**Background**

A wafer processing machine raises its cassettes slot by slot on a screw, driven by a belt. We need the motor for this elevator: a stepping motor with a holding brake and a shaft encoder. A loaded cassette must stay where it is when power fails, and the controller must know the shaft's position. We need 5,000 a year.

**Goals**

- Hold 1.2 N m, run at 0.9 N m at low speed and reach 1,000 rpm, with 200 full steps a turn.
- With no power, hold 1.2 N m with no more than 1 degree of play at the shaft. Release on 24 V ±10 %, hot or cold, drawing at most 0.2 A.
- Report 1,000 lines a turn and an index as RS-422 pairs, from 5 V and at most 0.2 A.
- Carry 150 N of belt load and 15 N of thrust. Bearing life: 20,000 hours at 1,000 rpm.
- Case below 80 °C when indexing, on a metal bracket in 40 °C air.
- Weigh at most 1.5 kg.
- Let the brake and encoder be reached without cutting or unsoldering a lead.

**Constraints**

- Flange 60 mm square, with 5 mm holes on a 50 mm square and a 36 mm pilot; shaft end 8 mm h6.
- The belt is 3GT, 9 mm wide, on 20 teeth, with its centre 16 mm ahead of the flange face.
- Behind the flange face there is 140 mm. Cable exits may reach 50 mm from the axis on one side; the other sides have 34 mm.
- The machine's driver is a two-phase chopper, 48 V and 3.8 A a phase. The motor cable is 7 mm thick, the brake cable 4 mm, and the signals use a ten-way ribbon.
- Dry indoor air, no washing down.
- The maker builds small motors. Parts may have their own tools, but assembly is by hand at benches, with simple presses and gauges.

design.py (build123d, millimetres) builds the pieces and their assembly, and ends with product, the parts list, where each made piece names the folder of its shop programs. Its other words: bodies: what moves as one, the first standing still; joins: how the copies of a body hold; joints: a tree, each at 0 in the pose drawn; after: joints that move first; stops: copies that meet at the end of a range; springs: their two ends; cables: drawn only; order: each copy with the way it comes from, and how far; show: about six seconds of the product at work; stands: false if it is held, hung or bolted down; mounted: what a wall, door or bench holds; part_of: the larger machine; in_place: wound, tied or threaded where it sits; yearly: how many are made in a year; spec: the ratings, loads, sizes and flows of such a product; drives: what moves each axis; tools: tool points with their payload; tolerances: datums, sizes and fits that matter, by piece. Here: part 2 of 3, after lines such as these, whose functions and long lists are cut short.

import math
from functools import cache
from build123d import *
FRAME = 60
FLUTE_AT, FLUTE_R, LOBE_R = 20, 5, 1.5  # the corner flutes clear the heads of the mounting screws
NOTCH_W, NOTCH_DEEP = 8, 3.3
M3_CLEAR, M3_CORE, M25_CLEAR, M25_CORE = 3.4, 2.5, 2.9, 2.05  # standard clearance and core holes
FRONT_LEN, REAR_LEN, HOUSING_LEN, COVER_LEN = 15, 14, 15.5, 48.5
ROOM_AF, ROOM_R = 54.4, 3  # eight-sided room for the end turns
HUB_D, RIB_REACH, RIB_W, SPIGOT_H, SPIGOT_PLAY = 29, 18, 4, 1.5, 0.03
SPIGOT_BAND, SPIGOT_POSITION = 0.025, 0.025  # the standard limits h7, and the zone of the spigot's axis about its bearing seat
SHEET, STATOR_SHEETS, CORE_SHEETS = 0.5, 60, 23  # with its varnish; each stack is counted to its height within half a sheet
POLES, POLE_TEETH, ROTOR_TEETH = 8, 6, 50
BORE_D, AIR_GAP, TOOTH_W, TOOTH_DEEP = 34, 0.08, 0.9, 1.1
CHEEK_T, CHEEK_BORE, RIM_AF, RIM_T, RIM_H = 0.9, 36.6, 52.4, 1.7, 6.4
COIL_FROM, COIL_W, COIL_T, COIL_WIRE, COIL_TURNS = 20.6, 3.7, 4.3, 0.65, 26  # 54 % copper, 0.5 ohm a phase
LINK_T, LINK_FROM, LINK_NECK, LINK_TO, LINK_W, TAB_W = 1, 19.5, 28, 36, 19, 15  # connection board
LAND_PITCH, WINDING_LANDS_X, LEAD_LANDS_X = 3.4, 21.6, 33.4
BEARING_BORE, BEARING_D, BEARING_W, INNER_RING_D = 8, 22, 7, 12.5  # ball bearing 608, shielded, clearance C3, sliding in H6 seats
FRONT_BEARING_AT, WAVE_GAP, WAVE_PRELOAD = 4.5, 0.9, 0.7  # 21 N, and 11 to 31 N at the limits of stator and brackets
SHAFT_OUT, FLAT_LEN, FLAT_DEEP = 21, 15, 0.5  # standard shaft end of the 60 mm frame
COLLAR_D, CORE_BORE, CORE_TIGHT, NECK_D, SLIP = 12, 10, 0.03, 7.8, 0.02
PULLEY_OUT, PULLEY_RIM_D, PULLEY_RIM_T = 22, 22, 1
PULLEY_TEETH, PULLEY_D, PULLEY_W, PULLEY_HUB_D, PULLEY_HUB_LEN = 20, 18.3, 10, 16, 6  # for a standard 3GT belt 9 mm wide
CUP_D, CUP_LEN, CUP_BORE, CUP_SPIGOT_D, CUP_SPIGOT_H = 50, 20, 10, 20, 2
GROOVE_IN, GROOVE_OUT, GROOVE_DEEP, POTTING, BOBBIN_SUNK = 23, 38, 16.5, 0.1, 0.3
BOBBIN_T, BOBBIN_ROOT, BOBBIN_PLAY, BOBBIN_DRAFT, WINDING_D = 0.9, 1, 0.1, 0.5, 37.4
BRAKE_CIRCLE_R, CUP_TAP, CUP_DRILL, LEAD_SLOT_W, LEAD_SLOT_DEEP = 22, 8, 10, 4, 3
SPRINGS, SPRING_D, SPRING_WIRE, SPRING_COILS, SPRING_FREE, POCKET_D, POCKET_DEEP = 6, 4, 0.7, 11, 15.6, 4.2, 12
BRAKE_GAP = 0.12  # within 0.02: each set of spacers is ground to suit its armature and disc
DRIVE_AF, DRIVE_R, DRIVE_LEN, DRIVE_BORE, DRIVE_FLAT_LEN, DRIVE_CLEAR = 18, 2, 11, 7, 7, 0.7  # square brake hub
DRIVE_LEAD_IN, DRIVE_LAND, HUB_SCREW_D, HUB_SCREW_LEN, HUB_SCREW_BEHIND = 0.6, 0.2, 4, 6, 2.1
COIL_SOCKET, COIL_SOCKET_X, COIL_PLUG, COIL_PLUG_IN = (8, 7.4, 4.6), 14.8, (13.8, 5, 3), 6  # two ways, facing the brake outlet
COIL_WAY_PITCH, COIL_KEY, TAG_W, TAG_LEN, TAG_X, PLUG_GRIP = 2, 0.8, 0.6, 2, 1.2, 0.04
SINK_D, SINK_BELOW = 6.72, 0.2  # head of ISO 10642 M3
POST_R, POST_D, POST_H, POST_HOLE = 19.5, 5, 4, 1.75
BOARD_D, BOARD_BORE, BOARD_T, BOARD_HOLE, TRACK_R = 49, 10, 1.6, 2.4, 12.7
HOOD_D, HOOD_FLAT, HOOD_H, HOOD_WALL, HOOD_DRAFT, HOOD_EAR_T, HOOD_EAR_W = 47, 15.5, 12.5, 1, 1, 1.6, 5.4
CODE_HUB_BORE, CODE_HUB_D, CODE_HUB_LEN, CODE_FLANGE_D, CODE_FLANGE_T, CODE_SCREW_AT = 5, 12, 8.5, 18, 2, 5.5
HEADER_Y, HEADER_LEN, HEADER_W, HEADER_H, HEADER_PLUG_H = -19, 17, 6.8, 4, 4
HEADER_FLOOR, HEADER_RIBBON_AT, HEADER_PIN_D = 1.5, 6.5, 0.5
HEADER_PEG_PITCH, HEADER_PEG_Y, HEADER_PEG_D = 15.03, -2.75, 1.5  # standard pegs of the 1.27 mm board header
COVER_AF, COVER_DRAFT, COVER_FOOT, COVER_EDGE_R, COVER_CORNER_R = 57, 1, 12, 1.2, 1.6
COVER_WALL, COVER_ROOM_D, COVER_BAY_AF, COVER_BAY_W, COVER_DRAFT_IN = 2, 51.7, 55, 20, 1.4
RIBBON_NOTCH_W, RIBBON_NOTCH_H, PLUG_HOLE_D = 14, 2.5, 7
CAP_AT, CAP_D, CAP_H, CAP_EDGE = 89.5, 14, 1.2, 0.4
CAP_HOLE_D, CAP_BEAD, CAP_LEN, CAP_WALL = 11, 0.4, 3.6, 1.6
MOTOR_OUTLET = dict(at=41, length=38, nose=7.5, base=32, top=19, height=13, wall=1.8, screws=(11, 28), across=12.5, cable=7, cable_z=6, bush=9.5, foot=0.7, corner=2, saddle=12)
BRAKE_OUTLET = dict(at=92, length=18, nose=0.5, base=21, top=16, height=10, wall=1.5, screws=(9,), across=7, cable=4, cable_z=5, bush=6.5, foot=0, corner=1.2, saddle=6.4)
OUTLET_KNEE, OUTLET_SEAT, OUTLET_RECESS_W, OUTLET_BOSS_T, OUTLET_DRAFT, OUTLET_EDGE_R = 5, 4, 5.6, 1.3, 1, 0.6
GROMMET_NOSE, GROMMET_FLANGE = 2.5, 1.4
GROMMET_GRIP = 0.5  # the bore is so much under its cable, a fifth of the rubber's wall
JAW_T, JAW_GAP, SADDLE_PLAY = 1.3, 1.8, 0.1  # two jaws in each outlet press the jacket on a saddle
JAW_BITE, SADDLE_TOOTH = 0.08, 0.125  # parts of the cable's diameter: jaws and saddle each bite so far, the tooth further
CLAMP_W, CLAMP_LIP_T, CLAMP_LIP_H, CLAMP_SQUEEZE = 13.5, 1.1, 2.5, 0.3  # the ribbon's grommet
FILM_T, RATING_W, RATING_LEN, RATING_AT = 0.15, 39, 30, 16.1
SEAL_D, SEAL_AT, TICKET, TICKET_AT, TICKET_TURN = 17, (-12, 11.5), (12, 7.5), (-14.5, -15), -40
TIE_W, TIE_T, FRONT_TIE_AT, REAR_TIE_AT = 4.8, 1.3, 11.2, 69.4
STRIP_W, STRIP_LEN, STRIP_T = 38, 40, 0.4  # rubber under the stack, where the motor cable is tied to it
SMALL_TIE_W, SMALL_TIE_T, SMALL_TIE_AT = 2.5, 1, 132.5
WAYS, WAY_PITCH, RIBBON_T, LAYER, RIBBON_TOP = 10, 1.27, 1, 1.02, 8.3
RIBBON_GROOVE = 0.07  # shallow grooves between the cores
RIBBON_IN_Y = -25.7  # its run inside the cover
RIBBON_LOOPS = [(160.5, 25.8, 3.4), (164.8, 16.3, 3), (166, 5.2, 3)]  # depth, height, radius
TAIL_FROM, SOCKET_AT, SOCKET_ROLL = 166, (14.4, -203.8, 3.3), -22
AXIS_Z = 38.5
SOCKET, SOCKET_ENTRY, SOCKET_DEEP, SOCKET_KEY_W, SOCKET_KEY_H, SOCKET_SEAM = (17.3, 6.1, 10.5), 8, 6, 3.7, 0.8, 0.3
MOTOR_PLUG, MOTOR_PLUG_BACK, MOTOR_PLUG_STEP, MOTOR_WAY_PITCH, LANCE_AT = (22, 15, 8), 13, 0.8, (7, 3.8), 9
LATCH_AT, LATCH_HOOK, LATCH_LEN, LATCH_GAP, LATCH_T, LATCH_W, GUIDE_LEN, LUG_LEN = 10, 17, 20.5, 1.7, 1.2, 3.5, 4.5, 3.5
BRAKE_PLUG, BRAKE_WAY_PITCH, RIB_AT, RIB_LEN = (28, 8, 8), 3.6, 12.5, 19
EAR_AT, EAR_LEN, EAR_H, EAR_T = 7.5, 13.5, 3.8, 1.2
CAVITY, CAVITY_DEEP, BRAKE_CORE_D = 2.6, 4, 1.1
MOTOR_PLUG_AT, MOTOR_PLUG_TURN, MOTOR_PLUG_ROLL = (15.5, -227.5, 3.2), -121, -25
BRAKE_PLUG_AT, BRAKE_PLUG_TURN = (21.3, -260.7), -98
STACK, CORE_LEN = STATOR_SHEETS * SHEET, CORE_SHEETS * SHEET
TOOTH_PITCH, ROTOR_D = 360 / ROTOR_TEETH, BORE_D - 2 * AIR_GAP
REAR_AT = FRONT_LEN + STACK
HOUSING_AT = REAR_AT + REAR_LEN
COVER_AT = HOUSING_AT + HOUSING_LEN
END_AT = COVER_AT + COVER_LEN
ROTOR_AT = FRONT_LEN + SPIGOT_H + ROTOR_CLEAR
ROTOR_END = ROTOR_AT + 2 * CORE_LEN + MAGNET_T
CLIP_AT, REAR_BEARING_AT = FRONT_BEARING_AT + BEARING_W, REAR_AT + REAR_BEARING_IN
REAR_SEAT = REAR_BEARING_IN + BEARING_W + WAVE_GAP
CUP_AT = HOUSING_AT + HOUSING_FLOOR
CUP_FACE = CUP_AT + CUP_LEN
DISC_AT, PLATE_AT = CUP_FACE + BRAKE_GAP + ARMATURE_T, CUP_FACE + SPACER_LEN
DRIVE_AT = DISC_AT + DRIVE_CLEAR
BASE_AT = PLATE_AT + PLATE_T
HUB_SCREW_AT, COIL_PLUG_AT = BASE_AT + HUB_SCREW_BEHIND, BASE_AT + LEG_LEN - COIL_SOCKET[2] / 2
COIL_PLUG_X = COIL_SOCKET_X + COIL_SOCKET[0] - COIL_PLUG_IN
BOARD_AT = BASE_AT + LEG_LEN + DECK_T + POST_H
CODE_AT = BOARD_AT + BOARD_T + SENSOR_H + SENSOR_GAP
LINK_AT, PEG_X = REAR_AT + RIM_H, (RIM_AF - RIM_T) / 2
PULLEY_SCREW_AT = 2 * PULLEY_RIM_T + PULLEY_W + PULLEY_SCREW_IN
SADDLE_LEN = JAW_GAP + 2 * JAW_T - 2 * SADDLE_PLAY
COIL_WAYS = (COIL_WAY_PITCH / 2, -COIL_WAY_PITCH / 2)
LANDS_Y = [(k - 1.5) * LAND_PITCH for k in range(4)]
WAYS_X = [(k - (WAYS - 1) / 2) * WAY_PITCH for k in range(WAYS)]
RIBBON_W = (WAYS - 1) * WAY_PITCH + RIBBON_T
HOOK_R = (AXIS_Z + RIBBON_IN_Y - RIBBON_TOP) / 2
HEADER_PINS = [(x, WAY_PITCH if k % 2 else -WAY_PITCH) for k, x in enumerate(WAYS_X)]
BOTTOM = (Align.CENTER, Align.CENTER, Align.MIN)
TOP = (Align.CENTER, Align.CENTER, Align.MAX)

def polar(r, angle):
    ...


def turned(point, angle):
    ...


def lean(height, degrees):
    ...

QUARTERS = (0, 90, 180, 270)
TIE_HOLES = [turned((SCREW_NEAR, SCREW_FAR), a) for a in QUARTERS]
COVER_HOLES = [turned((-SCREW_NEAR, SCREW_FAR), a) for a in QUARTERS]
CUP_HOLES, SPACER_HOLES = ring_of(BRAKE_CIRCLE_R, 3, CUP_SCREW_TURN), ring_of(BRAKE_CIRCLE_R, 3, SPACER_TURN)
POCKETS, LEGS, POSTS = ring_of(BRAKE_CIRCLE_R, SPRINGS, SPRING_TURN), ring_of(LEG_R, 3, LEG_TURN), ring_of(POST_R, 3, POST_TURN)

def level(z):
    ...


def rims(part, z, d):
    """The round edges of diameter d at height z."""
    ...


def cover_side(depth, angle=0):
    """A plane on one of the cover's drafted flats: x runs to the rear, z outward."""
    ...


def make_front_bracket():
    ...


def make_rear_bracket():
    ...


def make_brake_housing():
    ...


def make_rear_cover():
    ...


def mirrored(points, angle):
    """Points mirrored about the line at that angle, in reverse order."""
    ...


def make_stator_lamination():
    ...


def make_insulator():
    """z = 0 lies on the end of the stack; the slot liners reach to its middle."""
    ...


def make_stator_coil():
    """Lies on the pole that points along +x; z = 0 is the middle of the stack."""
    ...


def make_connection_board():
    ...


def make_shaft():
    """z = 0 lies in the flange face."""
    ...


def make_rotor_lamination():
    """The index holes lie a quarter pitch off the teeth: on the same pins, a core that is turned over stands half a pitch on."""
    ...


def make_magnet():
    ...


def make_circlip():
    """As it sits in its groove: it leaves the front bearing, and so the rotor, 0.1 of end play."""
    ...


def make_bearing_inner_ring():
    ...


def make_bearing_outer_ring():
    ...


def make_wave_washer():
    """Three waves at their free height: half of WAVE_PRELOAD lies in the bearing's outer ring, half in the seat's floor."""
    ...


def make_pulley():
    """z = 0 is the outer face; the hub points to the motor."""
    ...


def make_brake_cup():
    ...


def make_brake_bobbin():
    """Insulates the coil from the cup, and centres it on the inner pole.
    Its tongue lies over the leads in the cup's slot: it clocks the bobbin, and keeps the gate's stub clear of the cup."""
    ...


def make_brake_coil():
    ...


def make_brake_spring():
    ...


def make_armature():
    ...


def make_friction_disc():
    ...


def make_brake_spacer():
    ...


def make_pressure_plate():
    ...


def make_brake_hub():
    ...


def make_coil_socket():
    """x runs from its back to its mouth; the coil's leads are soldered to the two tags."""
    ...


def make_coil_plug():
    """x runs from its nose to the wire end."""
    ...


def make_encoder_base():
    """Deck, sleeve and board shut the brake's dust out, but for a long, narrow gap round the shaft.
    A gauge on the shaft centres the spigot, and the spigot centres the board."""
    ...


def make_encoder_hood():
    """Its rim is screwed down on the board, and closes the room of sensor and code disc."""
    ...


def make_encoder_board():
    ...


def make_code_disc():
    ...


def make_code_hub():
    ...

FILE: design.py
def make_ribbon_header():
    with BuildPart() as header:
        Box(HEADER_LEN, HEADER_W, HEADER_H, align=BOTTOM)
        with Locations((0, 0, HEADER_FLOOR)):
            Box(HEADER_LEN - 2.4, HEADER_W - 1.6, HEADER_H, align=BOTTOM, mode=Mode.SUBTRACT)
        with Locations((HEADER_LEN / 2 - 2.2, HEADER_W / 2 - 1.2, 0)):  # key
            Box(2, 1, HEADER_H, align=BOTTOM)
        with Locations((0, HEADER_PEG_Y)), GridLocations(HEADER_PEG_PITCH, 0, 2, 1):
            Cylinder(HEADER_PEG_D / 2 - 0.1, BOARD_T, align=TOP)
        with Locations(*HEADER_PINS):
            Hole(HEADER_PIN_D / 2)
    return header.part


def make_ribbon_plug():
    with BuildPart() as plug:
        with Locations((0, 0, HEADER_FLOOR)):
            Box(HEADER_LEN - 2.4 + PLUG_GRIP, HEADER_W - 1.6 + PLUG_GRIP, HEADER_H, align=BOTTOM)
        with Locations((HEADER_LEN / 2 - 2.2, HEADER_W / 2 - 1.2, 0)):  # keyway
            Box(2.2, 1.2, HEADER_H, align=BOTTOM, mode=Mode.SUBTRACT)
        with Locations((0, 0, HEADER_H)):
            Box(HEADER_LEN - 1, HEADER_W - 0.6, HEADER_PLUG_H, align=BOTTOM)
        with Locations((0, 0, HEADER_RIBBON_AT)):
            Box(RIBBON_W, HEADER_W, RIBBON_T, mode=Mode.SUBTRACT)
        with Locations(level(HEADER_RIBBON_AT)), Locations(*HEADER_PINS):
            Hole(HEADER_PIN_D / 2, HEADER_RIBBON_AT)
    return plug.part


# ---------------------------------------------------------------- outlets, cap and labels
def outlet_screws(o):
    return [(x, side * o["across"]) for x in o["screws"] for side in (1, -1)]


def outlet_hull(o, inset):
    """An outlet's outside, or its room: x runs to the rear, z away from the motor."""
    high, knee = o["height"] - inset, OUTLET_KNEE - 0.4 * inset
    with BuildPart() as hull:
        with BuildSketch(Plane.XZ):
            Polygon((inset, 0), (o["length"] - inset, 0), (o["length"] - inset - lean(high, OUTLET_DRAFT), high),
                    (max(o["nose"] + 0.4 * inset, inset + 0.5), high), (inset + lean(knee, OUTLET_DRAFT), knee), align=None)
        extrude(amount=o["base"], both=True)
        with BuildSketch(Plane.YZ):
            side = [(o["base"] / 2 - inset, 0), (o["base"] / 2 - inset - lean(knee, OUTLET_DRAFT), knee), (o["top"] / 2 - 0.6 * inset, high)]
            Polygon(*side, *mirrored(side, 90), align=None)
        extrude(amount=o["length"], mode=Mode.INTERSECT)
    return hull.part


def arch(width, centre, foot=0):
    """A round-topped outline about the cable's centre, standing on the motor's side."""
    with BuildSketch() as outline:
        with BuildLine():
            flare = lean(centre + foot, OUTLET_DRAFT)
            ThreePointArc((width / 2, centre), (0, centre + width / 2), (-width / 2, centre))
            Polyline((-width / 2, centre), (-width / 2 - flare, -foot), (width / 2 + flare, -foot), (width / 2, centre))
        make_face()
    return outline.sketch


def clamp_at(o):
    """The middle of the cable's clamp, which lies just ahead of the grommet's slot."""
    return o["length"] - 2 * o["wall"] - 0.3 - JAW_T - JAW_GAP / 2


def outlet_room(o):
    """The room, the clamp's two jaws, the notch for the grommet, and the screw holes."""
    slot_from = clamp_at(o) + JAW_GAP / 2 + JAW_T
    boss = OUTLET_RECESS_W + 2 * OUTLET_BOSS_T
    with BuildPart() as room:
        add(outlet_hull(o, o["wall"]))
        fillet([e for e in room.edges() if e.center().Z > 0.1 and e.center().X < slot_from], OUTLET_EDGE_R)
        with BuildSketch():
            with Locations(*[(x, y + math.copysign(5, y)) for x, y in outlet_screws(o)]):
                SlotCenterToCenter(10, boss, rotation=90)
        extrude(amount=o["height"], taper=-OUTLET_DRAFT, mode=Mode.SUBTRACT)
        with BuildSketch():
            with Locations((clamp_at(o), 0)):
                Rectangle(JAW_GAP + 2 * JAW_T, o["base"])
        extrude(amount=o["height"], taper=-OUTLET_DRAFT, mode=Mode.SUBTRACT)
        with BuildSketch():
            with Locations((clamp_at(o), 0)):
                Rectangle(JAW_GAP, o["saddle"])
        extrude(amount=o["height"] - o["wall"], taper=OUTLET_DRAFT)
        jaws = arch(o["cable"], o["cable_z"] - JAW_BITE * o["cable"])
        extrude(Plane.YZ.offset(o["screws"][-1]) * jaws, amount=slot_from + 0.5 - o["screws"][-1], dir=(1, 0, 0))
        extrude(Plane.YZ.offset(slot_from + 0.5) * arch(o["bush"], o["cable_z"]), amount=3 * o["wall"], dir=(1, 0, 0))
        with Locations(*outlet_screws(o)):
            Cylinder(M25_CLEAR / 2, OUTLET_SEAT, align=BOTTOM)
    return room.part


def outlet(o):
    with BuildPart() as housing:
        add(outlet_hull(o, 0))
        fillet([e for e in housing.edges() if e.center().X < o["nose"] + 1 and abs(e.center().Y) > 1 and e.bounding_box().size.Z > 1], o["corner"])
        fillet([e for e in housing.edges() if e.center().Z > 0.1], OUTLET_EDGE_R)
        with BuildSketch(level(OUTLET_SEAT)):
            with Locations(*[(x, y + math.copysign(5, y)) for x, y in outlet_screws(o)]):
                SlotCenterToCenter(10, OUTLET_RECESS_W, rotation=90)
        extrude(amount=o["height"], taper=-OUTLET_DRAFT, mode=Mode.SUBTRACT)
        add(outlet_room(o), mode=Mode.SUBTRACT)
    return housing.part


def make_motor_outlet():
    return outlet(MOTOR_OUTLET)


def make_brake_outlet():
    return outlet(BRAKE_OUTLET)


def saddle(o):
    """Stands on the casting under both jaws; its tooth lies captive between them, and kinks the jacket."""
    d = o["cable"]
    centre = o["cable_z"] + JAW_BITE * d
    high = centre - d / 2 + SADDLE_TOOTH * d
    with BuildPart() as bed:
        with BuildSketch():
            Rectangle(SADDLE_LEN, d - 2 * SADDLE_PLAY)
        extrude(amount=high, taper=OUTLET_DRAFT)
        with Locations((0, 0, centre)):
            Cylinder(d / 2, SADDLE_LEN, rotation=(0, 90, 0), mode=Mode.SUBTRACT)
        with BuildSketch():
            Rectangle(JAW_GAP - 2 * SADDLE_PLAY, o["saddle"] - 2 * SADDLE_PLAY)
        extrude(amount=high, taper=OUTLET_DRAFT)
    return bed.part


def make_motor_saddle():
    return saddle(MOTOR_OUTLET)


def make_brake_saddle():
    return saddle(BRAKE_OUTLET)


def grommet(o):
    """z runs along the cable from the flange's inner face, y away from the motor."""
    with BuildPart() as bush:
        with BuildSketch():
            with Locations((0, -o["foot"])):
                Rectangle(o["bush"] + 2 * GROMMET_FLANGE, o["height"] - o["wall"] + o["foot"], align=(Align.CENTER, Align.MIN))
        extrude(amount=o["wall"] + 0.3)
        extrude(level(o["wall"] + 0.3) * arch(o["bush"], o["cable_z"], o["foot"]), amount=o["wall"], dir=(0, 0, 1))
        with BuildSketch(level(2 * o["wall"] + 0.3)):
            with Locations((0, o["cable_z"])):
                Circle(o["bush"] / 2 - 0.1)
        extrude(amount=GROMMET_NOSE, taper=3)
        with Locations((0, o["cable_z"])):
            Hole((o["cable"] - GROMMET_GRIP) / 2)
    return bush.part


def make_motor_grommet():
    return grommet(MOTOR_OUTLET)


def make_brake_grommet():
    return grommet(BRAKE_OUTLET)


def make_ribbon_grommet():
    """z = 0 lies on the floor of the cover's notch. The ribbon wraps the nose, which presses it against the brake housing."""
    r = HOOK_R - RIBBON_T / 2
    nose = RIBBON_NOTCH_H - RIBBON_T + CLAMP_SQUEEZE
    with BuildPart() as bush:
        with BuildSketch(Plane.YZ):
            with BuildLine():
                ThreePointArc((-r, 0), (0, -nose), (r, 0))
                Polyline((r, 0), (r - 0.1, CLAMP_LIP_H), (r - CLAMP_LIP_T + 0.1, CLAMP_LIP_H), (r - CLAMP_LIP_T, 0), (-r, 0))
            make_face()
        extrude(amount=CLAMP_W / 2, both=True)
    return bush.part


def make_cap():
    """z = 0 lies on the cover; the bead snaps in behind its wall."""
    r = CAP_HOLE_D / 2
    with BuildPart() as cap:
        with BuildSketch(Plane.XZ):
            with BuildLine():
                Polyline((0, CAP_H), (0, -0.3), (r - CAP_WALL, -0.3), (r - CAP_WALL + 0.1, -CAP_LEN), (r - 0.3, -CAP_LEN), (r + CAP_BEAD, -COVER_WALL - 0.3),
                         (r + CAP_BEAD, -COVER_WALL), (r, -COVER_WALL), (r, 0), (CAP_D / 2, 0), (CAP_D / 2, CAP_EDGE))
                TangentArc((0, CAP_H), (CAP_D / 2, CAP_EDGE), tangent=(1, 0))
            make_face()
        revolve(axis=Axis.Z)
    return cap.part


def make_rating_plate():
    with BuildPart() as plate:
        with BuildSketch():
            RectangleRounded(RATING_W, RATING_LEN, 1.5)
        extrude(amount=FILM_T)
    return plate.part


def make_round_sticker():
    with BuildPart() as sticker:
        Cylinder(SEAL_D / 2, FILM_T, align=BOTTOM)
    return sticker.part


def make_oval_sticker():
    with BuildPart() as sticker:
        with BuildSketch():
            Ellipse(TICKET[0] / 2, TICKET[1] / 2)
        extrude(amount=FILM_T)
    return sticker.part


# ---------------------------------------------------------------- ties, ribbon and plugs
def band(circles):
    """A path from the first point to the last that wraps each circle (x, y, r) between them; r > 0 turns left."""
    runs = []
    for (x0, y0, r0), (x1, y1, r1) in zip(circles, circles[1:]):
        way = math.degrees(math.atan2(y1 - y0, x1 - x0) - math.asin((r1 - r0) / math.hypot(x1 - x0, y1 - y0)))
        runs.append((Vector(x0, y0) + Vector(polar(r0, way - 90)), Vector(x1, y1) + Vector(polar(r1, way - 90))))
    with BuildLine() as path:
        for (a, b), after in zip(runs, runs[1:] + [None]):
            Line(a, b)
            if after:
                TangentArc(b, after[0], tangent=b - a)
    return path.wire()


def cable_tie(corners, width, thick, head):
    """Drawn tight round the corners (x, y, r), counter-clockwise; the head stands on the run from the last to the first."""
    with BuildPart() as tie:
        with BuildSketch():
            for more, mode in ((thick, Mode.ADD), (0, Mode.SUBTRACT)):
                rounds = [(x, y, r + more) for x, y, r in corners]
                run = band([rounds[-1], rounds[0]])
                seam = (run.center().X, run.center().Y, 0)
                make_face(band([seam, *rounds, seam]).edges(), mode=mode)
        extrude(amount=width)
        way = run.tangent_at(0)
        with Locations(Plane(run.center() + Vector(0, 0, width / 2), x_dir=way, z_dir=(way.Y, -way.X, 0))):
            with BuildPart(mode=Mode.PRIVATE) as lock:
                Box(*head, align=BOTTOM)
                fillet(lock.edges(), 0.5)
            add(lock.part)
    return tie.part


LOBES = {a: [(*turned(p, a), LOBE_R) for p in ((FRAME / 2 - LOBE_R, FLUTE_AT - LOBE_R), (FLUTE_AT - LOBE_R, FRAME / 2 - LOBE_R))] for a in QUARTERS}
CABLE_R = MOTOR_OUTLET["cable"] / 2
UNDER_Y = TIE_T + CABLE_R - AXIS_Z
FRONT_TIE_CABLES = [(-18, UNDER_Y, CABLE_R), (13, UNDER_Y, CABLE_R)]
REAR_TIE_CABLE = (10, UNDER_Y, CABLE_R)


def make_front_tie():
    return cable_tie([LOBES[180][0], *FRONT_TIE_CABLES, LOBES[270][1], *LOBES[0], *LOBES[90]], TIE_W, TIE_T, (7, 7.5, 5.5))


def make_rear_tie():
    o = MOTOR_OUTLET
    roof = [(FRAME / 2 + o["height"] - OUTLET_EDGE_R, side * (o["top"] / 2 - 0.3), OUTLET_EDGE_R) for side in (-1, 1)]
    return cable_tie([*LOBES[180], REAR_TIE_CABLE, *roof, LOBES[0][1], *LOBES[90]], TIE_W, TIE_T, (7, 7.5, 5.5))


def make_edge_strip():
    """Beds the tied motor cable, and laps on to both brackets: the first sheet's sheared edge stands 0.26 proud of the drafted casting."""
    with BuildPart() as strip:
        Box(STRIP_W, STRIP_LEN, STRIP_T, align=TOP)
    return strip.part


LAYERS = [RIBBON_TOP - k * LAYER for k in range(7)]
RIBBON_FROM = COVER_AT + 6
RIBBON_PLACE, SOCKET_PLACE = Plane((0, 0, 0), x_dir=(0, -1, 0), z_dir=(-1, 0, 0)).location, Pos(*SOCKET_AT) * Rot(Y=SOCKET_ROLL)


def make_ribbon_tie():
    r = RIBBON_T / 2
    corners = [(WAYS_X[0], LAYERS[-1], r), (WAYS_X[-1], LAYERS[-1], r), (WAYS_X[-1], LAYERS[0], r), (WAYS_X[0], LAYERS[0], r)]
    return cable_tie(corners, SMALL_TIE_W, SMALL_TIE_T, (5, 4.6, 4.4))


def make_ribbon():
    """From the cover's notch outward, folded three times: x is the depth, y the height and z runs across."""
    inside, fan, z = AXIS_Z + RIBBON_IN_Y, SMALL_TIE_AT + SMALL_TIE_W + 1, LAYERS
    floor = RIBBON_T / 2
    up = lambda k, way: (fan, z[0] + 14, way * (z[0] + 14 - z[k]))
    fold = lambda k, at, r: [(at, z[k] - r, r), (at + 5 * r + 2, z[k + 1] - 6, -6)]
    loops = [(x, y, -r) for x, y, r in RIBBON_LOOPS]
    path = band([(RIBBON_FROM, inside, 0), (COVER_AT + HOOK_R + RIBBON_T / 2, inside - HOOK_R, HOOK_R),
                 up(0, 1), loops[0], up(1, -1), *fold(1, 96, 2), up(2, 1), loops[1], up(3, -1), *fold(3, 111, 1.4), up(4, 1), loops[2],
                 (fan, z[5] - 20, 20), *fold(5, 123, 0.9), (fan, z[6] - 19, -19), (fan + 16, floor + 20, 20), (TAIL_FROM, floor, 0)])
    with BuildSketch() as section:
        with BuildLine():
            top = RIBBON_T / 2
            for x in WAYS_X[1:-1]:
                ThreePointArc((x - WAY_PITCH / 2, top - RIBBON_GROOVE), (x, top), (x + WAY_PITCH / 2, top - RIBBON_GROOVE))
            for x, side in ((WAYS_X[0], -1), (WAYS_X[-1], 1)):
                Line((x - side * WAY_PITCH / 2, top - RIBBON_GROOVE), (x, top))
                TangentArc((x, top), (x + side * top, 0), tangent=(side, 0))
            mirror(about=Plane.XZ)
        make_face()
    start, tail = [Plane((x, y, 0), x_dir=(0, 0, 1), z_dir=(-1, 0, 0)) for x, y in ((RIBBON_FROM, inside), (TAIL_FROM, floor))]
    entry = Plane(RIBBON_PLACE.inverse() * SOCKET_PLACE * Plane((0, SOCKET[1] / 2 + 1, SOCKET_ENTRY), x_dir=(-1, 0, 0), z_dir=(0, 1, 0)).location)
    with BuildPart() as ribbon:
        sweep(start * section.sketch, path)
        loft([tail * section.sketch, entry * section.sketch], ruled=True)
        extrude(entry * section.sketch, amount=SOCKET[1], dir=-entry.z_dir)
    return ribbon.part


def make_ribbon_socket():
    """Standard IDC socket, two rows of five at 2.54 mm, standing on its mating face; the ribbon enters from +y."""
    length, width, height = SOCKET
    with BuildPart() as socket:
        Box(*SOCKET, align=BOTTOM)
        with Locations((0, 0, SOCKET_ENTRY)):
            Box(RIBBON_W, width, RIBBON_T, mode=Mode.SUBTRACT)
        with BuildSketch(level(SOCKET_ENTRY - RIBBON_T / 2)):  # seam between the body and its pressed-on cover
            Rectangle(length, width)
            Rectangle(length - 2 * SOCKET_SEAM, width - 2 * SOCKET_SEAM, mode=Mode.SUBTRACT)
        extrude(amount=SOCKET_SEAM, mode=Mode.SUBTRACT)
        with Locations((0, -width / 2, 0)):  # polarising key
            Box(SOCKET_KEY_W, 2 * SOCKET_KEY_H, SOCKET_DEEP, align=BOTTOM)
        with GridLocations(length, 0, 2, 1):  # the strain relief's latches
            with Locations((0, 0, SOCKET_DEEP)):
                Box(1.6, 1.6, 4, align=TOP, mode=Mode.SUBTRACT)
            with Locations((0, 0, height)):
                Box(2.4, 3, 1.4, align=TOP, mode=Mode.SUBTRACT)
        with GridLocations(2 * WAY_PITCH, 2 * WAY_PITCH, WAYS // 2, 2):
            Box(1, 1, SOCKET_DEEP, align=BOTTOM, mode=Mode.SUBTRACT)
    return socket.part


MOTOR_WAYS = [(y * MOTOR_WAY_PITCH[0] / 2, (MOTOR_PLUG[2] + z * MOTOR_WAY_PITCH[1]) / 2) for y, z in ((-1, 1), (1, 1), (1, -1), (-1, -1))]
BRAKE_WAYS = [(0, (BRAKE_PLUG[2] + z * BRAKE_WAY_PITCH) / 2) for z in (-1, 1)]


def make_motor_plug():
    """Four ways; x runs from the wire end to the nose."""
    length, width, height = MOTOR_PLUG
    half, nose, arm = width / 2, width / 2 - MOTOR_PLUG_STEP, width / 2 + LATCH_GAP
    with BuildPart() as plug:
        with BuildSketch():
            side = [(length, nose), (MOTOR_PLUG_BACK, nose), (MOTOR_PLUG_BACK, half), (0, half)]
            Polygon(*side, *mirrored(side, 0), align=None)
        extrude(amount=height)
        with BuildSketch(level(height - 1)):
            Polygon((length, nose - 0.9), (length + GUIDE_LEN, nose - 0.5), (length + GUIDE_LEN, nose), (length, nose), align=None)  # guide
            Polygon((LATCH_AT, half), (LATCH_AT + 2.5, half), (LATCH_AT + 2.5, arm), (LATCH_HOOK, arm), (LATCH_HOOK, arm - 1.1), (LATCH_LEN, arm + 0.4),
                    (LATCH_LEN, arm + LATCH_T), (3.5, arm + LATCH_T), (0, arm + LATCH_T + 1), (0, arm + 0.6), (3.5, arm), (LATCH_AT, arm), align=None)  # latch
            Polygon((-LUG_LEN, nose - 1.4), (0, nose - 1.4), (0, nose), (-1.3, nose), (-1.3, half + 1.4), (-LUG_LEN, half + 1.4), align=None)  # lug
            mirror(about=Plane.XZ)
        extrude(amount=-LATCH_W)
        with Locations((LANCE_AT, 0, height)), GridLocations(0, MOTOR_WAY_PITCH[0], 1, 2):  # windows over the contacts' lances
            Box(7.2, 3.6, 1.2, align=TOP, mode=Mode.SUBTRACT)
            Box(3, CAVITY, 3, align=(Align.MAX, Align.CENTER, Align.MAX), mode=Mode.SUBTRACT)
        with Locations((0, 0, height)):
            Box(LANCE_AT - 3.6, 0.6, 0.5, align=(Align.MIN, Align.CENTER, Align.MAX), mode=Mode.SUBTRACT)
        with Locations(*[(x, y, z) for x in (0, length) for y, z in MOTOR_WAYS]):
            Box(2 * CAVITY_DEEP, CAVITY, CAVITY, mode=Mode.SUBTRACT)
    return plug.part


def make_brake_plug():
    """Two ways, with panel ears; x runs from the wire end to the nose."""
    length, width, height = BRAKE_PLUG
    half = width / 2
    with BuildPart() as plug:
        Box(*BRAKE_PLUG, align=(Align.MIN, Align.CENTER, Align.MIN))
        with BuildSketch(level(height / 2)):
            Polygon((0.5, half), (EAR_LEN, half), (EAR_AT + 1, half + EAR_H), (EAR_AT - 1, half + EAR_H), (0.5, half + EAR_T), align=None)
            Polygon((2, half), (EAR_LEN - 2, half), (EAR_AT + 0.5, half + EAR_H - EAR_T), (EAR_AT - 0.7, half + EAR_H - EAR_T), (2, half + 0.7), align=None, mode=Mode.SUBTRACT)
            mirror(about=Plane.XZ)
        extrude(amount=height / 4, both=True)
        with Locations((RIB_AT, 1, height)):  # polarising rib
            Box(RIB_LEN, 1, 0.8, align=BOTTOM)
        with Locations((length, 0, height / 2)), GridLocations(0, width, 1, 2):  # seats for the mate's latches
            Box(2 * CAVITY_DEEP, 1.6, height - 2, mode=Mode.SUBTRACT)
        with Locations(*[(x, y, z) for x in (0, length) for y, z in BRAKE_WAYS]):
            Box(2 * CAVITY_DEEP, CAVITY, CAVITY, mode=Mode.SUBTRACT)
    return plug.part


# ---------------------------------------------------------------- screws
PAN_HEADS = {3: (5.6, 2.4), 2.5: (5, 2.1), 2.2: (4.2, 1.8)}


def make_pan_screw(d, length):
    across, high = PAN_HEADS[d]
    with BuildPart() as screw:
        Cylinder(across / 2, high, align=BOTTOM)
        fillet(rims(screw.part, high, across), high / 2)
        Cylinder(d / 2, length, align=TOP)
        chamfer(rims(screw.part, -length, d), d / 8)
        with BuildSketch(level(high)):
            Rectangle(d, d / 4)
            Rectangle(d / 4, d)
        extrude(amount=-0.6 * high, mode=Mode.SUBTRACT)
    return screw.part


def hex_socket(across):
    with BuildPart() as socket:
        with BuildSketch():
            RegularPolygon(across / 2, 6, major_radius=False)
        extrude(amount=-1.4)
    return socket.part


def make_cap_screw(length):
    with BuildPart() as screw:
        Cylinder(5.5 / 2, 3, align=BOTTOM)
        chamfer(rims(screw.part, 3, 5.5), 0.25)
        Cylinder(3 / 2, length, align=TOP)
        chamfer(rims(screw.part, -length, 3), 0.35)
        with Locations((0, 0, 3)):
            add(hex_socket(2.5), mode=Mode.SUBTRACT)
    return screw.part


def make_countersunk_screw(length):
    with BuildPart() as screw:
        Cone(3 / 2, SINK_D / 2, (SINK_D - 3) / 2, align=TOP)
        Cylinder(3 / 2, length, align=TOP)
        add(hex_socket(2), mode=Mode.SUBTRACT)
    return screw.part


def make_set_screw(d, length):
    with BuildPart() as screw:
        Cylinder(d / 2, length, align=TOP)
        chamfer(rims(screw.part, -length, d), 0.12 * d)
        add(hex_socket(d / 2), mode=Mode.SUBTRACT)
    return screw.part


# ---------------------------------------------------------------- places
MOTOR = Location((0, 0, AXIS_Z), (90, 0, 0))
FLIP = Rot(180, 0, 0)


def at(depth, x=0, y=0):
    return MOTOR * Pos(x, y, depth)


def radial(depth, r, angle):
    """Where a set screw's top lies."""
    return MOTOR * Plane((*polar(r, angle), depth), x_dir=(0, 0, 1), z_dir=(*polar(1, angle), 0)).location


def world(x, y, depth):
    return [x, -depth, AXIS_Z + y]


MOTOR_OUTLET_PLACE = MOTOR * Plane((FRAME / 2, 0, MOTOR_OUTLET["at"]), x_dir=(0, 0, 1), z_dir=(1, 0, 0)).location
BRAKE_OUTLET_PLACE = at(COVER_AT) * cover_side(BRAKE_OUTLET["at"]).location
MOTOR_PLUG_PLACE = Pos(*MOTOR_PLUG_AT) * Rot(Z=MOTOR_PLUG_TURN) * Rot(X=MOTOR_PLUG_ROLL)
BRAKE_PLUG_PLACE = Pos(*BRAKE_PLUG_AT) * Rot(Z=BRAKE_PLUG_TURN)


def grommet_place(o):
    return Plane.YZ.offset(o["length"] - 2 * o["wall"] - 0.3).location


if __name__ == "__main__":
    stator_lamination, rotor_lamination, insulator, stator_coil = make_stator_lamination(), make_rotor_lamination(), make_insulator(), make_stator_coil()
    inner_ring, outer_ring, brake_spring, brake_spacer = make_bearing_inner_ring(), make_bearing_outer_ring(), make_brake_spring(), make_brake_spacer()
    tie_screw, frame_screw, plate_screw, cup_screw = make_cap_screw(50), make_pan_screw(3, 20), make_pan_screw(3, 16), make_countersunk_screw(10)
    base_screw, board_screw, outlet_screw = make_pan_screw(2.5, 12), make_pan_screw(2.2, 9.5), make_pan_screw(2.5, 8)
    hub_screw, pulley_screw = make_set_screw(HUB_SCREW_D, HUB_SCREW_LEN), make_set_screw(3, 4)
    assembly = Compound(children=[
        at(0) * make_front_bracket(),  # Front bracket-1
        *[at(FRONT_LEN + k * SHEET) * stator_lamination for k in range(STATOR_SHEETS)],  # Stator lamination
        at(FRONT_LEN) * FLIP * insulator,  # Insulator-1
        at(REAR_AT) * insulator,  # Insulator-2
        *[at(FRONT_LEN + STACK / 2) * Rot(Z=360 * k / POLES) * stator_coil for k in range(POLES)],  # Stator coil
        at(LINK_AT) * make_connection_board(),  # Connection board-1
        at(REAR_AT) * make_rear_bracket(),  # Rear bracket-1
        *[at(NOTCH_DEEP, x, y) * FLIP * tie_screw for x, y in TIE_HOLES],  # Tie screw
        at(0) * make_shaft(),  # Shaft-1
        *[at(ROTOR_AT + k * SHEET) * rotor_lamination for k in range(CORE_SHEETS)],  # Rotor lamination
        at(ROTOR_AT + CORE_LEN) * make_magnet(),  # Magnet-1
        *[at(ROTOR_END - CORE_LEN + (k + 1) * SHEET) * Rot(Z=TOOTH_PITCH / 2) * FLIP * rotor_lamination for k in range(CORE_SHEETS)],  # Rotor lamination
        *[at(depth) * inner_ring for depth in (FRONT_BEARING_AT, REAR_BEARING_AT)],  # Bearing inner ring
        *[at(depth) * outer_ring for depth in (FRONT_BEARING_AT, REAR_BEARING_AT)],  # Bearing outer ring
        at(CLIP_AT) * make_circlip(),  # Circlip-1
        at(REAR_AT + REAR_SEAT + WAVE_PRELOAD / 2) * FLIP * make_wave_washer(),  # Wave washer-1
        at(-PULLEY_OUT) * make_pulley(),  # Pulley-1

        radial(PULLEY_SCREW_AT - PULLEY_OUT, BEARING_BORE / 2 - FLAT_DEEP + 4, 90) * pulley_screw,  # Pulley screw-1
        radial(PULLEY_SCREW_AT - PULLEY_OUT, BEARING_BORE / 2 + 4, 0) * pulley_screw,  # Pulley screw-2
        at(HOUSING_AT) * make_brake_housing(),  # Brake housing-1
        *[at(COVER_AT, x, y) * frame_screw for x, y in TIE_HOLES],  # Housing screw
        at(CUP_AT) * make_brake_cup(),  # Brake cup-1
        *[at(HOUSING_AT + SINK_BELOW, x, y) * FLIP * cup_screw for x, y in CUP_HOLES],  # Cup screw
        at(CUP_FACE - GROOVE_DEEP) * make_brake_bobbin(),  # Brake bobbin-1
        at(CUP_FACE - GROOVE_DEEP + BOBBIN_ROOT) * make_brake_coil(),  # Brake coil-1
        *[at(CUP_FACE - POCKET_DEEP, x, y) * brake_spring for x, y in POCKETS],  # Brake spring
        *[at(CUP_FACE, x, y) * brake_spacer for x, y in SPACER_HOLES],  # Brake spacer
        at(CUP_FACE + BRAKE_GAP) * make_armature(),  # Armature-1
        at(DISC_AT) * make_friction_disc(),  # Friction disc-1
        at(PLATE_AT) * make_pressure_plate(),  # Pressure plate-1
        *[at(BASE_AT, x, y) * plate_screw for x, y in SPACER_HOLES],  # Plate screw
        at(DRIVE_AT) * make_brake_hub(),  # Brake hub-1
        *[radial(HUB_SCREW_AT, (DRIVE_BORE - SLIP) / 2 - FLAT_DEEP + HUB_SCREW_LEN, a) * hub_screw for a in (90, 0)],  # Hub screw
        at(BASE_AT) * make_encoder_base(),  # Encoder base-1
        *[at(BOARD_AT - POST_H, x, y) * base_screw for x, y in LEGS],  # Base screw
        at(COIL_PLUG_AT, COIL_SOCKET_X) * make_coil_socket(),  # Coil socket-1
        at(COIL_PLUG_AT, COIL_PLUG_X) * make_coil_plug(),  # Coil plug-1
        at(BOARD_AT) * make_encoder_board(),  # Encoder board-1
        at(BOARD_AT + BOARD_T) * make_encoder_hood(),  # Encoder hood-1
        *[at(BOARD_AT + BOARD_T + HOOD_EAR_T, x, y) * board_screw for x, y in POSTS],  # Board screw
        at(BOARD_AT + BOARD_T, 0, HEADER_Y) * make_ribbon_header(),  # Ribbon header-1
        at(BOARD_AT + BOARD_T, 0, HEADER_Y) * make_ribbon_plug(),  # Ribbon plug-1
        at(CODE_AT) * make_code_disc(),  # Code disc-1
        at(CODE_AT) * make_code_hub(),  # Code hub-1
        radial(CODE_AT + CODE_SCREW_AT, (CODE_HUB_BORE - SLIP) / 2 + 3, 90) * make_set_screw(3, 3),  # Code hub screw-1
        at(COVER_AT) * make_rear_cover(),  # Rear cover-1
        *[at(COVER_AT + COVER_FOOT, x, y) * frame_screw for x, y in COVER_HOLES],  # Cover screw
        at(COVER_AT + RIBBON_NOTCH_H, 0, RIBBON_IN_Y - HOOK_R) * make_ribbon_grommet(),  # Ribbon grommet-1
        at(COVER_AT) * cover_side(CAP_AT, 90).location * make_cap(),  # Cap-1
        MOTOR_OUTLET_PLACE * make_motor_outlet(),  # Motor outlet-1
        MOTOR_OUTLET_PLACE * Pos(clamp_at(MOTOR_OUTLET), 0) * make_motor_saddle(),  # Motor saddle-1
        MOTOR_OUTLET_PLACE * grommet_place(MOTOR_OUTLET) * make_motor_grommet(),  # Motor grommet-1
        *[MOTOR_OUTLET_PLACE * Pos(x, y, OUTLET_SEAT) * outlet_screw for x, y in outlet_screws(MOTOR_OUTLET)],  # Outlet screw
        BRAKE_OUTLET_PLACE * make_brake_outlet(),  # Brake outlet-1
        BRAKE_OUTLET_PLACE * Pos(clamp_at(BRAKE_OUTLET), 0) * make_brake_saddle(),  # Brake saddle-1
        BRAKE_OUTLET_PLACE * grommet_place(BRAKE_OUTLET) * make_brake_grommet(),  # Brake grommet-1
        *[BRAKE_OUTLET_PLACE * Pos(x, y, OUTLET_SEAT) * outlet_screw for x, y in outlet_screws(BRAKE_OUTLET)],  # Outlet screw
        Pos(world(0, FRAME / 2, RATING_AT + RATING_LEN / 2)) * make_rating_plate(),  # Rating plate-1
        at(END_AT, *SEAL_AT) * make_round_sticker(),  # Round sticker-1
        at(END_AT, *TICKET_AT) * Rot(Z=TICKET_TURN) * make_oval_sticker(),  # Oval sticker-1
        Pos(world(0, -FRAME / 2, FRONT_LEN + STACK / 2)) * make_edge_strip(),  # Edge strip-1
        at(FRONT_TIE_AT) * make_front_tie(),  # Front tie-1
        at(REAR_TIE_AT) * make_rear_tie(),  # Rear tie-1
        RIBBON_PLACE * make_ribbon(),  # Ribbon-1
        at(SMALL_TIE_AT, 0, -AXIS_Z) * make_ribbon_tie(),  # Ribbon tie-1
        SOCKET_PLACE * make_ribbon_socket(),  # Ribbon socket-1
        MOTOR_PLUG_PLACE * make_motor_plug(),  # Motor plug-1
        BRAKE_PLUG_PLACE * make_brake_plug(),  # Brake plug-1
    ])


# ---------------------------------------------------------------- product
TO_REAR, TO_FRONT, UP, DOWN, RIGHT = [0, -1, 0], [0, 1, 0], [0, 0, 1], [0, 0, -1], [1, 0, 0]
BLACK, COPPER = "#1b1b1e paint", "copper"


def copies(name, count, first=1):
    return [f"{name}-{k}" for k in range(first, first + count)]


def made(folder, material, finish):
    return {"folder": folder, "material": material, "finish": finish}


def bought(name, material, finish, grams, **more):
    return {"bought": name, "material": material, "finish": finish, "grams": grams, **more}


def put(names, way, travel):
    return {"put": names if isinstance(names, list) else [names], "from": way, "travel": travel}


def wire(d, finish, *stations):
    """Each station is a point, or a point and the way that the wire runs there."""
    return {"d": d, "finish": finish, "through": [["frame", *map(list, s)] if len(s) == 2 else ["frame", list(s)] for s in stations]}


def on(place, *point):
    return list((place * Pos(*point)).position)


def way_of(place, *way):
    return list((place * Pos(*way)).position - place.position)


def under_tie(corner, depth, way):
    return world(*corner[:2], depth + TIE_W / 2), way


def centred(face, spigot, seat):
    """A bracket's limits, from the heights of its joint face, spigot and bearing seat, which are turned in one set-up."""
    return {"datums": [[0, (FRAME + ROOM_AF) / 4, face], [BEARING_D / 2, 0, seat]],
            "features": [{"at": [0, 0, seat], "d": BEARING_D, "size": "H6", "ra": 0.8},
                         {"at": [0, 0, spigot], "d": BORE_D - SPIGOT_PLAY, "size": [-SPIGOT_BAND, 0], "position": SPIGOT_POSITION}]}


def tangent(angle, sense=1):
    x, y = polar(sense, angle + 90)
    return [x, 0, y]


STATOR_STACK, ROTOR_STACK = copies("Stator lamination", STATOR_SHEETS), copies("Rotor lamination", 2 * CORE_SHEETS)
COILS, BRAKE_SPRINGS = copies("Stator coil", POLES), copies("Brake spring", SPRINGS)
CORE_COLOURS = ["#f2c230 plastic", "#d8262c plastic", "#151515 plastic", "#1f6b45 plastic"]  # B, A, /A, /B
JACKET, RIBBON_GREY = "#2c2c30 plastic", "#a6a5a8 plastic"
COIL_TOP, COIL_MID = REAR_AT + CHEEK_T + COIL_T, COIL_FROM + COIL_W / 2
MOTOR_CABLE_X, JACKET_AT = FRAME / 2 + MOTOR_OUTLET["cable_z"], 66
MOTOR_JACKET_END, MOTOR_JACKET_WAY = (26.3, -210.7, 9.4), (-0.55, -0.83, -0.05)
MOTOR_SLEEVE = [((40.4, -190.5, 9), (-0.58, -0.81, 0.06)), (32.8, -201.1, 9.6), (MOTOR_JACKET_END, MOTOR_JACKET_WAY)]
MOTOR_CORES_OUT = (23, -215.8, 8.4)


def phase_wires(first, r):
    """One phase runs without a break over four alternate poles, wound left and right in turn; its ends are soldered to the connection board."""
    angles, z = [first + 90 * k for k in range(4)], COIL_TOP + 0.5
    return [wire(COIL_WIRE, COPPER, (world(*polar(r, a + 6), COIL_TOP), tangent(a + 6)), (world(*polar(r, a + 25), z), tangent(a + 25)),
                 (world(*polar(r, a + 45), z), tangent(a + 45)), (world(*polar(r, a + 65), z), tangent(a + 65)),
                 (world(*polar(r, a + 84), COIL_TOP), tangent(a + 84))) for a in angles[:3]]


WINDINGS = phase_wires(0, COIL_MID - 0.9) + phase_wires(45, COIL_MID + 0.9)
OVER_LINK = LINK_AT + LINK_T
WINDINGS += [
    wire(COIL_WIRE, COPPER, (world(WINDING_LANDS_X, LANDS_Y[2], COIL_TOP), TO_REAR), (world(WINDING_LANDS_X, LANDS_Y[2], LINK_AT), TO_REAR)),
    wire(COIL_WIRE, COPPER, (world(*polar(COIL_FROM + 0.6, 276), COIL_TOP), tangent(276)), (world(*polar(COIL_FROM + 0.6, 305), LINK_AT + 1.2), tangent(305)),
         (world(WINDING_LANDS_X - 1.4, LANDS_Y[1] - 4, OVER_LINK + 2.2), tangent(340)), (world(WINDING_LANDS_X, LANDS_Y[1], OVER_LINK), TO_FRONT)),
    *[wire(COIL_WIRE, COPPER, (world(*polar(COIL_MID, side * 45), COIL_TOP), TO_REAR), (world(*polar(COIL_MID, side * 27), OVER_LINK + 2.2), tangent(side * 27, -side)),
           (world(WINDING_LANDS_X, side * LANDS_Y[3], OVER_LINK), TO_FRONT)) for side in (1, -1)],
]
MOTOR_CABLE = [
    *[wire(2, colour, (world(LEAD_LANDS_X, y, OVER_LINK), TO_REAR), (world(MOTOR_CABLE_X + dx, dy, JACKET_AT), TO_REAR))
      for colour, y, (dx, dy) in zip(CORE_COLOURS, LANDS_Y[::-1], ((0, 1.9), (1.4, 0), (-1.4, 0), (0, -1.9)))],
    wire(MOTOR_OUTLET["cable"], JACKET, (world(MOTOR_CABLE_X, 0, JACKET_AT), TO_REAR), (world(MOTOR_CABLE_X, 0, 78), TO_REAR),
         ((43, -92, 40.5), (0.6, -0.8, 0.12)), (52.5, -115, 41.5), (52.5, -136, 33), (44.5, -147, 18.5), (33, -140, 6.5), (23, -122.5, 4), (15, -98, 4),
         under_tie(REAR_TIE_CABLE, REAR_TIE_AT, (-0.25, 0.97, 0)), (-5, -43, 4.5), under_tie(FRONT_TIE_CABLES[0], FRONT_TIE_AT, TO_FRONT),
         ((-13.5, -2.5, 4.8), (0.7, 0.7, 0)), ((-2.5, 2, 4.8), RIGHT), ((8.5, -2.5, 4.8), (0.7, -0.7, 0)),
         under_tie(FRONT_TIE_CABLES[1], FRONT_TIE_AT, TO_REAR), (16, -35, 4), (23.5, -58, 3.6), (35.5, -81.5, 3.6), (46, -103.5, 3.6), (53, -127, 3.6),
         (55, -148.5, 4.5), (52, -169.5, 7.5), MOTOR_SLEEVE[0]),
    wire(8, JACKET, *MOTOR_SLEEVE),
    wire(5.2, JACKET, MOTOR_SLEEVE[-1], (MOTOR_CORES_OUT, (-0.4, -0.9, 0))),
    *[wire(2, colour, ((MOTOR_CORES_OUT[0] + dx, MOTOR_CORES_OUT[1] - dx / 2, MOTOR_CORES_OUT[2] + dz), (-0.25, -0.97, 0)),
           (on(MOTOR_PLUG_PLACE, 0, y, z), way_of(MOTOR_PLUG_PLACE, 1, 0, 0)), (on(MOTOR_PLUG_PLACE, 4, y, z), way_of(MOTOR_PLUG_PLACE, 1, 0, 0)))
      for colour, (dx, dz), (y, z) in zip(CORE_COLOURS, ((1, 1), (-1, 1), (1, -1), (-1, -1)), MOTOR_WAYS)],
]
BRAKE_WIRE_X, BRAKE_BEND, BRAKE_JACKET_FROM = CUP_D / 2 + 1.1, 3 * BRAKE_CORE_D, 8.6
LEADS_AT, TAGS_AT, COIL_PLUG_END = CUP_FACE - LEAD_SLOT_DEEP + 1, COIL_PLUG_AT - (COIL_SOCKET[2] + TAG_LEN) / 2, COIL_PLUG_X + COIL_PLUG[0]
BRAKE_WAY, BRAKE_PLUG_WAY, LEFT = way_of(BRAKE_OUTLET_PLACE, 1, 0, 0), way_of(BRAKE_PLUG_PLACE, 1, 0, 0), [-1, 0, 0]
BRAKE_SLEEVE = [((35, -209, 2.3), (-0.13, -0.99, 0)), (33.2, -220, 2.3), ((30, -234, 2.3), (-0.25, -0.97, 0))]
BRAKE_CABLE = [
    *[wire(BRAKE_CORE_D, colour, (world(WINDING_D / 2, y, LEADS_AT), RIGHT), (world(BRAKE_WIRE_X - BRAKE_BEND, y, LEADS_AT), RIGHT),
           (world(BRAKE_WIRE_X, y, LEADS_AT + BRAKE_BEND), TO_REAR), (world(BRAKE_WIRE_X, y, TAGS_AT - BRAKE_BEND), TO_REAR),
           (world(BRAKE_WIRE_X - BRAKE_BEND, y, TAGS_AT), LEFT), (world(COIL_SOCKET_X + TAG_X + TAG_W / 2, y, TAGS_AT), LEFT))
      for colour, y in zip(CORE_COLOURS[1:], COIL_WAYS)],
    *[wire(BRAKE_CORE_D, colour, (world(COIL_PLUG_END - CAVITY_DEEP, y, COIL_PLUG_AT), RIGHT), (world(COIL_PLUG_END, y, COIL_PLUG_AT), RIGHT),
           (on(BRAKE_OUTLET_PLACE, BRAKE_JACKET_FROM, -0.7 * y, BRAKE_OUTLET["cable_z"]), BRAKE_WAY)) for colour, y in zip(CORE_COLOURS[1:], COIL_WAYS)],
    wire(BRAKE_OUTLET["cable"], JACKET, (on(BRAKE_OUTLET_PLACE, BRAKE_JACKET_FROM, 0, BRAKE_OUTLET["cable_z"]), BRAKE_WAY),
         (on(BRAKE_OUTLET_PLACE, BRAKE_OUTLET["length"] + GROMMET_NOSE, 0, BRAKE_OUTLET["cable_z"]), BRAKE_WAY),
         (40, -129.5, 36), (44, -145.5, 30), (43, -160, 19), (39, -174, 6), (37, -194, 2.1), BRAKE_SLEEVE[0]),
    wire(4.6, JACKET, *BRAKE_SLEEVE),
    wire(3, JACKET, BRAKE_SLEEVE[-1], (on(BRAKE_PLUG_PLACE, -3, 0, 4), BRAKE_PLUG_WAY)),
    *[wire(BRAKE_CORE_D, CORE_COLOURS[2], (on(BRAKE_PLUG_PLACE, -3, y, 4 + (z - 4) / 3), BRAKE_PLUG_WAY), (on(BRAKE_PLUG_PLACE, 4, y, z), BRAKE_PLUG_WAY)) for y, z in BRAKE_WAYS],
]
RIBBON_LEAVES = BOARD_AT + BOARD_T + HEADER_RIBBON_AT
HEADER_CONTACTS = [wire(HEADER_PIN_D, "brass", (world(x, HEADER_Y + y, BOARD_AT + BOARD_T), TO_REAR), (world(x, HEADER_Y + y, RIBBON_LEAVES), TO_REAR)) for x, y in HEADER_PINS]
RIBBON_CORES = [wire(RIBBON_T, RIBBON_GREY, (world(x, HEADER_Y + y, RIBBON_LEAVES), DOWN), (world(x, HEADER_Y - HEADER_W / 2, RIBBON_LEAVES), DOWN),
                     (world(x, RIBBON_IN_Y, RIBBON_LEAVES - 5.5), TO_FRONT), (world(x, RIBBON_IN_Y, RIBBON_FROM), TO_FRONT)) for x, y in HEADER_PINS]

product = {
    "name": "Wafer cassette elevator motor with holding brake and encoder",
    "yearly": 5000,
    "pieces": {
        "Front bracket": made("front_bracket", "aluminium A380", BLACK),
        "Rear bracket": made("rear_bracket", "aluminium A380", BLACK),
        "Brake housing": made("brake_housing", "aluminium A380", BLACK),
        "Rear cover": made("rear_cover", "aluminium A380", BLACK),
        "Stator lamination": made("stator_lamination", "electrical steel M400-50A", BLACK),
        "Rotor lamination": made("rotor_lamination", "electrical steel M400-50A", "steel"),
        "Insulator": made("insulator", "PBT-GF30 V0", "#ece8dc plastic"),
        "Stator coil": bought(f"enamelled copper wire {COIL_WIRE} mm, {COIL_TURNS} turns, 3.8 A", "copper", COPPER, 7.4),
        "Connection board": made("connection_board", "FR4", "green"),
        "Shaft": made("shaft", "stainless steel 303", "stainless steel"),
        "Magnet": bought("NdFeB ring magnet 30 x 10.2 x 2.5, N38SH, axial, supplied unmagnetised", "NdFeB", "nickel", 11.7),
        "Bearing inner ring": {"bought": "BEARING 608"},
        "Bearing outer ring": {"bought": "BEARING 608"},
        "Circlip": bought("internal circlip DIN 472, 22 x 1", "spring steel", "blackened steel", 1, flexible=True),
        "Wave washer": bought("wave washer 21.5 x 16 x 0.2 for bearing 608", "spring steel", "blackened steel", 0.3, flexible=True),
        "Pulley": bought("timing pulley 3GT, 20 teeth, for a 9 mm belt, bore 8, flanged", "aluminium 6061-T6", "aluminium", 9, threads=[
            {"male": False, "d": 3, "pitch": 0.5, "from": [*polar(PULLEY_HUB_D / 2, a), PULLEY_SCREW_AT], "to": [*polar(BEARING_BORE / 2, a), PULLEY_SCREW_AT]} for a in (90, 0)]),
        "Brake cup": made("brake_cup", "sintered steel", "blackened steel"),
        "Brake bobbin": made("brake_bobbin", "PBT-GF30 V0", "#ece8dc plastic"),
        "Brake coil": bought("enamelled copper wire 0.18 mm, 2100 turns, wrapped in polyester tape, brake coil 24 V 4 W", "copper", COPPER, 47),
        "Brake spring": made("brake_spring", "spring steel", "steel"),
        "Brake spacer": made("brake_spacer", "free-cutting steel 11SMnPb30", "blackened steel"),
        "Armature": made("armature", "steel DC01", "blackened steel"),
        "Friction disc": made("friction_disc", "bakelite", "#6b4f35 plastic"),
        "Pressure plate": made("pressure_plate", "steel DC01", "blackened steel"),
        "Brake hub": made("brake_hub", "sintered steel", "blackened steel"),
        "Encoder base": made("encoder_base", "PBT-GF30", "black plastic"),
        "Coil socket": bought("keyed socket, 2 ways, 2 mm, 100 V 2 A, solder tags", "PA6", "#ece8dc plastic", 0.3),
        "Coil plug": bought("keyed plug, 2 ways, 2 mm, 100 V 2 A, crimp contacts", "PA6", "#ece8dc plastic", 0.3),
        "Encoder hood": made("encoder_hood", "PBT-GF30", "black plastic"),
        "Encoder board": made("encoder_board", "FR4", "green"),
        "Code disc": bought("reflective encoder code disc 28 mm, 1000 lines with index", "stainless steel 304", "chrome", 1.3),
        "Code hub": made("code_hub", "aluminium 6061-T6", "aluminium"),
        "Ribbon header": bought("ribbon header, 10 ways, 1.27 mm, keyed", "PBT-GF30", "black plastic", 0.5),
        "Ribbon plug": bought("ribbon IDC plug, 10 ways, 1.27 mm, keyed", "PBT-GF30", "#b3261e plastic", 0.8),
        "Cap": made("cap", "rubber NBR", "black rubber"),
        "Motor outlet": made("motor_outlet", "PA6-GF30", "#222226 plastic"),
        "Brake outlet": made("brake_outlet", "PA6-GF30", "#222226 plastic"),
        "Motor saddle": made("motor_saddle", "PA6-GF30", "#222226 plastic"),
        "Brake saddle": made("brake_saddle", "PA6-GF30", "#222226 plastic"),
        "Motor grommet": made("motor_grommet", "rubber NBR", "black rubber"),
        "Brake grommet": made("brake_grommet", "rubber NBR", "black rubber"),
        "Ribbon grommet": made("ribbon_grommet", "rubber NBR", "black rubber"),
        "Rating plate": made("rating_plate", "PET", "#dcdcdf plastic"),
        "Round sticker": bought("blank self-adhesive label, round 17", "PET", "#a9bac6 plastic", 0.05),
        "Oval sticker": bought("blank self-adhesive label, oval 12 x 7.5", "PET", "#b8c4cc plastic", 0.02),
        "Edge strip": bought(f"self-adhesive rubber strip {STRIP_W} x {STRIP_T}, cut to {STRIP_LEN}", "rubber NBR", "black rubber", 0.7),
        "Front tie": bought("cable tie 4.8 x 300, trimmed", "PA6", "#26262a plastic", 1.9, flexible=True),
        "Rear tie": bought("cable tie 4.8 x 300, trimmed", "PA6", "#26262a plastic", 1.9, flexible=True),
        "Ribbon tie": bought("cable tie 2.5 x 100, trimmed", "PA6", "#1b1b1e plastic", 0.2, flexible=True),
        "Ribbon": bought("flat ribbon cable, 10 ways, 1.27 mm, 28 AWG", "PVC", RIBBON_GREY, 11, flexible=True),
        "Ribbon socket": bought("IDC socket 2 x 5, 2.54 mm, keyed, with strain relief", "PBT-GF30", "#b4b3b5 plastic", 1.8),
        "Motor plug": bought("latching plug, 4 ways, 250 V 9 A, crimp contacts", "PBT-GF30", "#7d7a7b plastic", 5),
        "Brake plug": bought("latching plug with panel ears, 2 ways, 250 V 3 A, crimp contacts", "PA6", "#26262a plastic", 2.4),
        "Tie screw": {"bought": "ISO4762 M3x50", "finish": "blackened steel"},
        "Housing screw": {"bought": "ISO7045 M3x20", "finish": "blackened steel"},
        "Cover screw": {"bought": "ISO7045 M3x20", "finish": "blackened steel"},
        "Cup screw": {"bought": "ISO10642 M3x10"},
        "Plate screw": {"bought": "ISO7045 M3x16"},
        "Base screw": {"bought": "ISO7045 M2.5x12"},
        "Board screw": {"bought": "TAPPING 2.2x9.5"},
        "Outlet screw": {"bought": "ISO7045 M2.5x8", "finish": "blackened steel"},
        "Hub screw": {"bought": "ISO4026 M4x6"},
        "Pulley screw": {"bought": "ISO4026 M3x4"},
        "Code hub screw": {"bought": "ISO4026 M3x3"},
    },
    "bodies": {
        "frame": ["Front bracket-1"],
        # The friction disc turns with the rotor, but floats along its hub and takes half of the open brake's gap on each face
        "rotor": ["Shaft-1", *ROTOR_STACK, "Magnet-1", *copies("Bearing inner ring", 2), "Pulley-1", *copies("Pulley screw", 2),
                  "Brake hub-1", *copies("Hub screw", 2), "Friction disc-1", "Code hub-1", "Code disc-1", "Code hub screw-1"],
        "armature": ["Armature-1"],
    },
    "joins": [
        *[[a, b, "glue"] for stack in (STATOR_STACK, ROTOR_STACK[:CORE_SHEETS], ROTOR_STACK[CORE_SHEETS:]) for a, b in zip(stack, stack[1:])],  # self-bonding varnish
        ["Insulator-1", STATOR_STACK[0], "glue"], ["Insulator-2", STATOR_STACK[-1], "glue"],  # pushed in, bound by the coils and varnished
        *[[coil, insulator, "tie"] for coil in COILS for insulator in copies("Insulator", 2)],  # wound on
        ["Connection board-1", "Insulator-2", "glue"],  # on the rim and its two pegs
        *[[sheet, "Shaft-1", "press"] for sheet in ROTOR_STACK],
        ["Magnet-1", ROTOR_STACK[CORE_SHEETS - 1], "glue"], ["Magnet-1", ROTOR_STACK[CORE_SHEETS], "glue"],
        *[[ring, "Shaft-1", "press"] for ring in copies("Bearing inner ring", 2)],
        ["Brake coil-1", "Brake bobbin-1", "tie"],  # wound on
        ["Brake bobbin-1", "Brake cup-1", "glue"],  # potted
        ["Coil socket-1", "Encoder base-1", "snap"],  # stays on its leads when the base comes off
        ["Code disc-1", "Code hub-1", "glue"],
        ["Ribbon header-1", "Encoder board-1", "solder"],
        ["Ribbon plug-1", "Ribbon header-1", "press"], ["Coil plug-1", "Coil socket-1", "press"],  # held by their sprung contacts, and pulled off by hand
        ["Cap-1", "Rear cover-1", "snap"], ["Ribbon grommet-1", "Rear cover-1", "glue"],
        ["Rating plate-1", STATOR_STACK[STATOR_SHEETS // 2], "glue"], ["Round sticker-1", "Rear cover-1", "glue"], ["Oval sticker-1", "Rear cover-1", "glue"],
        ["Edge strip-1", STATOR_STACK[STATOR_SHEETS // 2], "glue"],  # acrylic adhesive
        ["Front tie-1", STATOR_STACK[0], "tie"], ["Rear tie-1", "Motor outlet-1", "tie"], ["Ribbon tie-1", "Ribbon-1", "tie"],
        ["Ribbon socket-1", "Ribbon-1", "crimp"],  # its contacts cut through the insulation
    ],
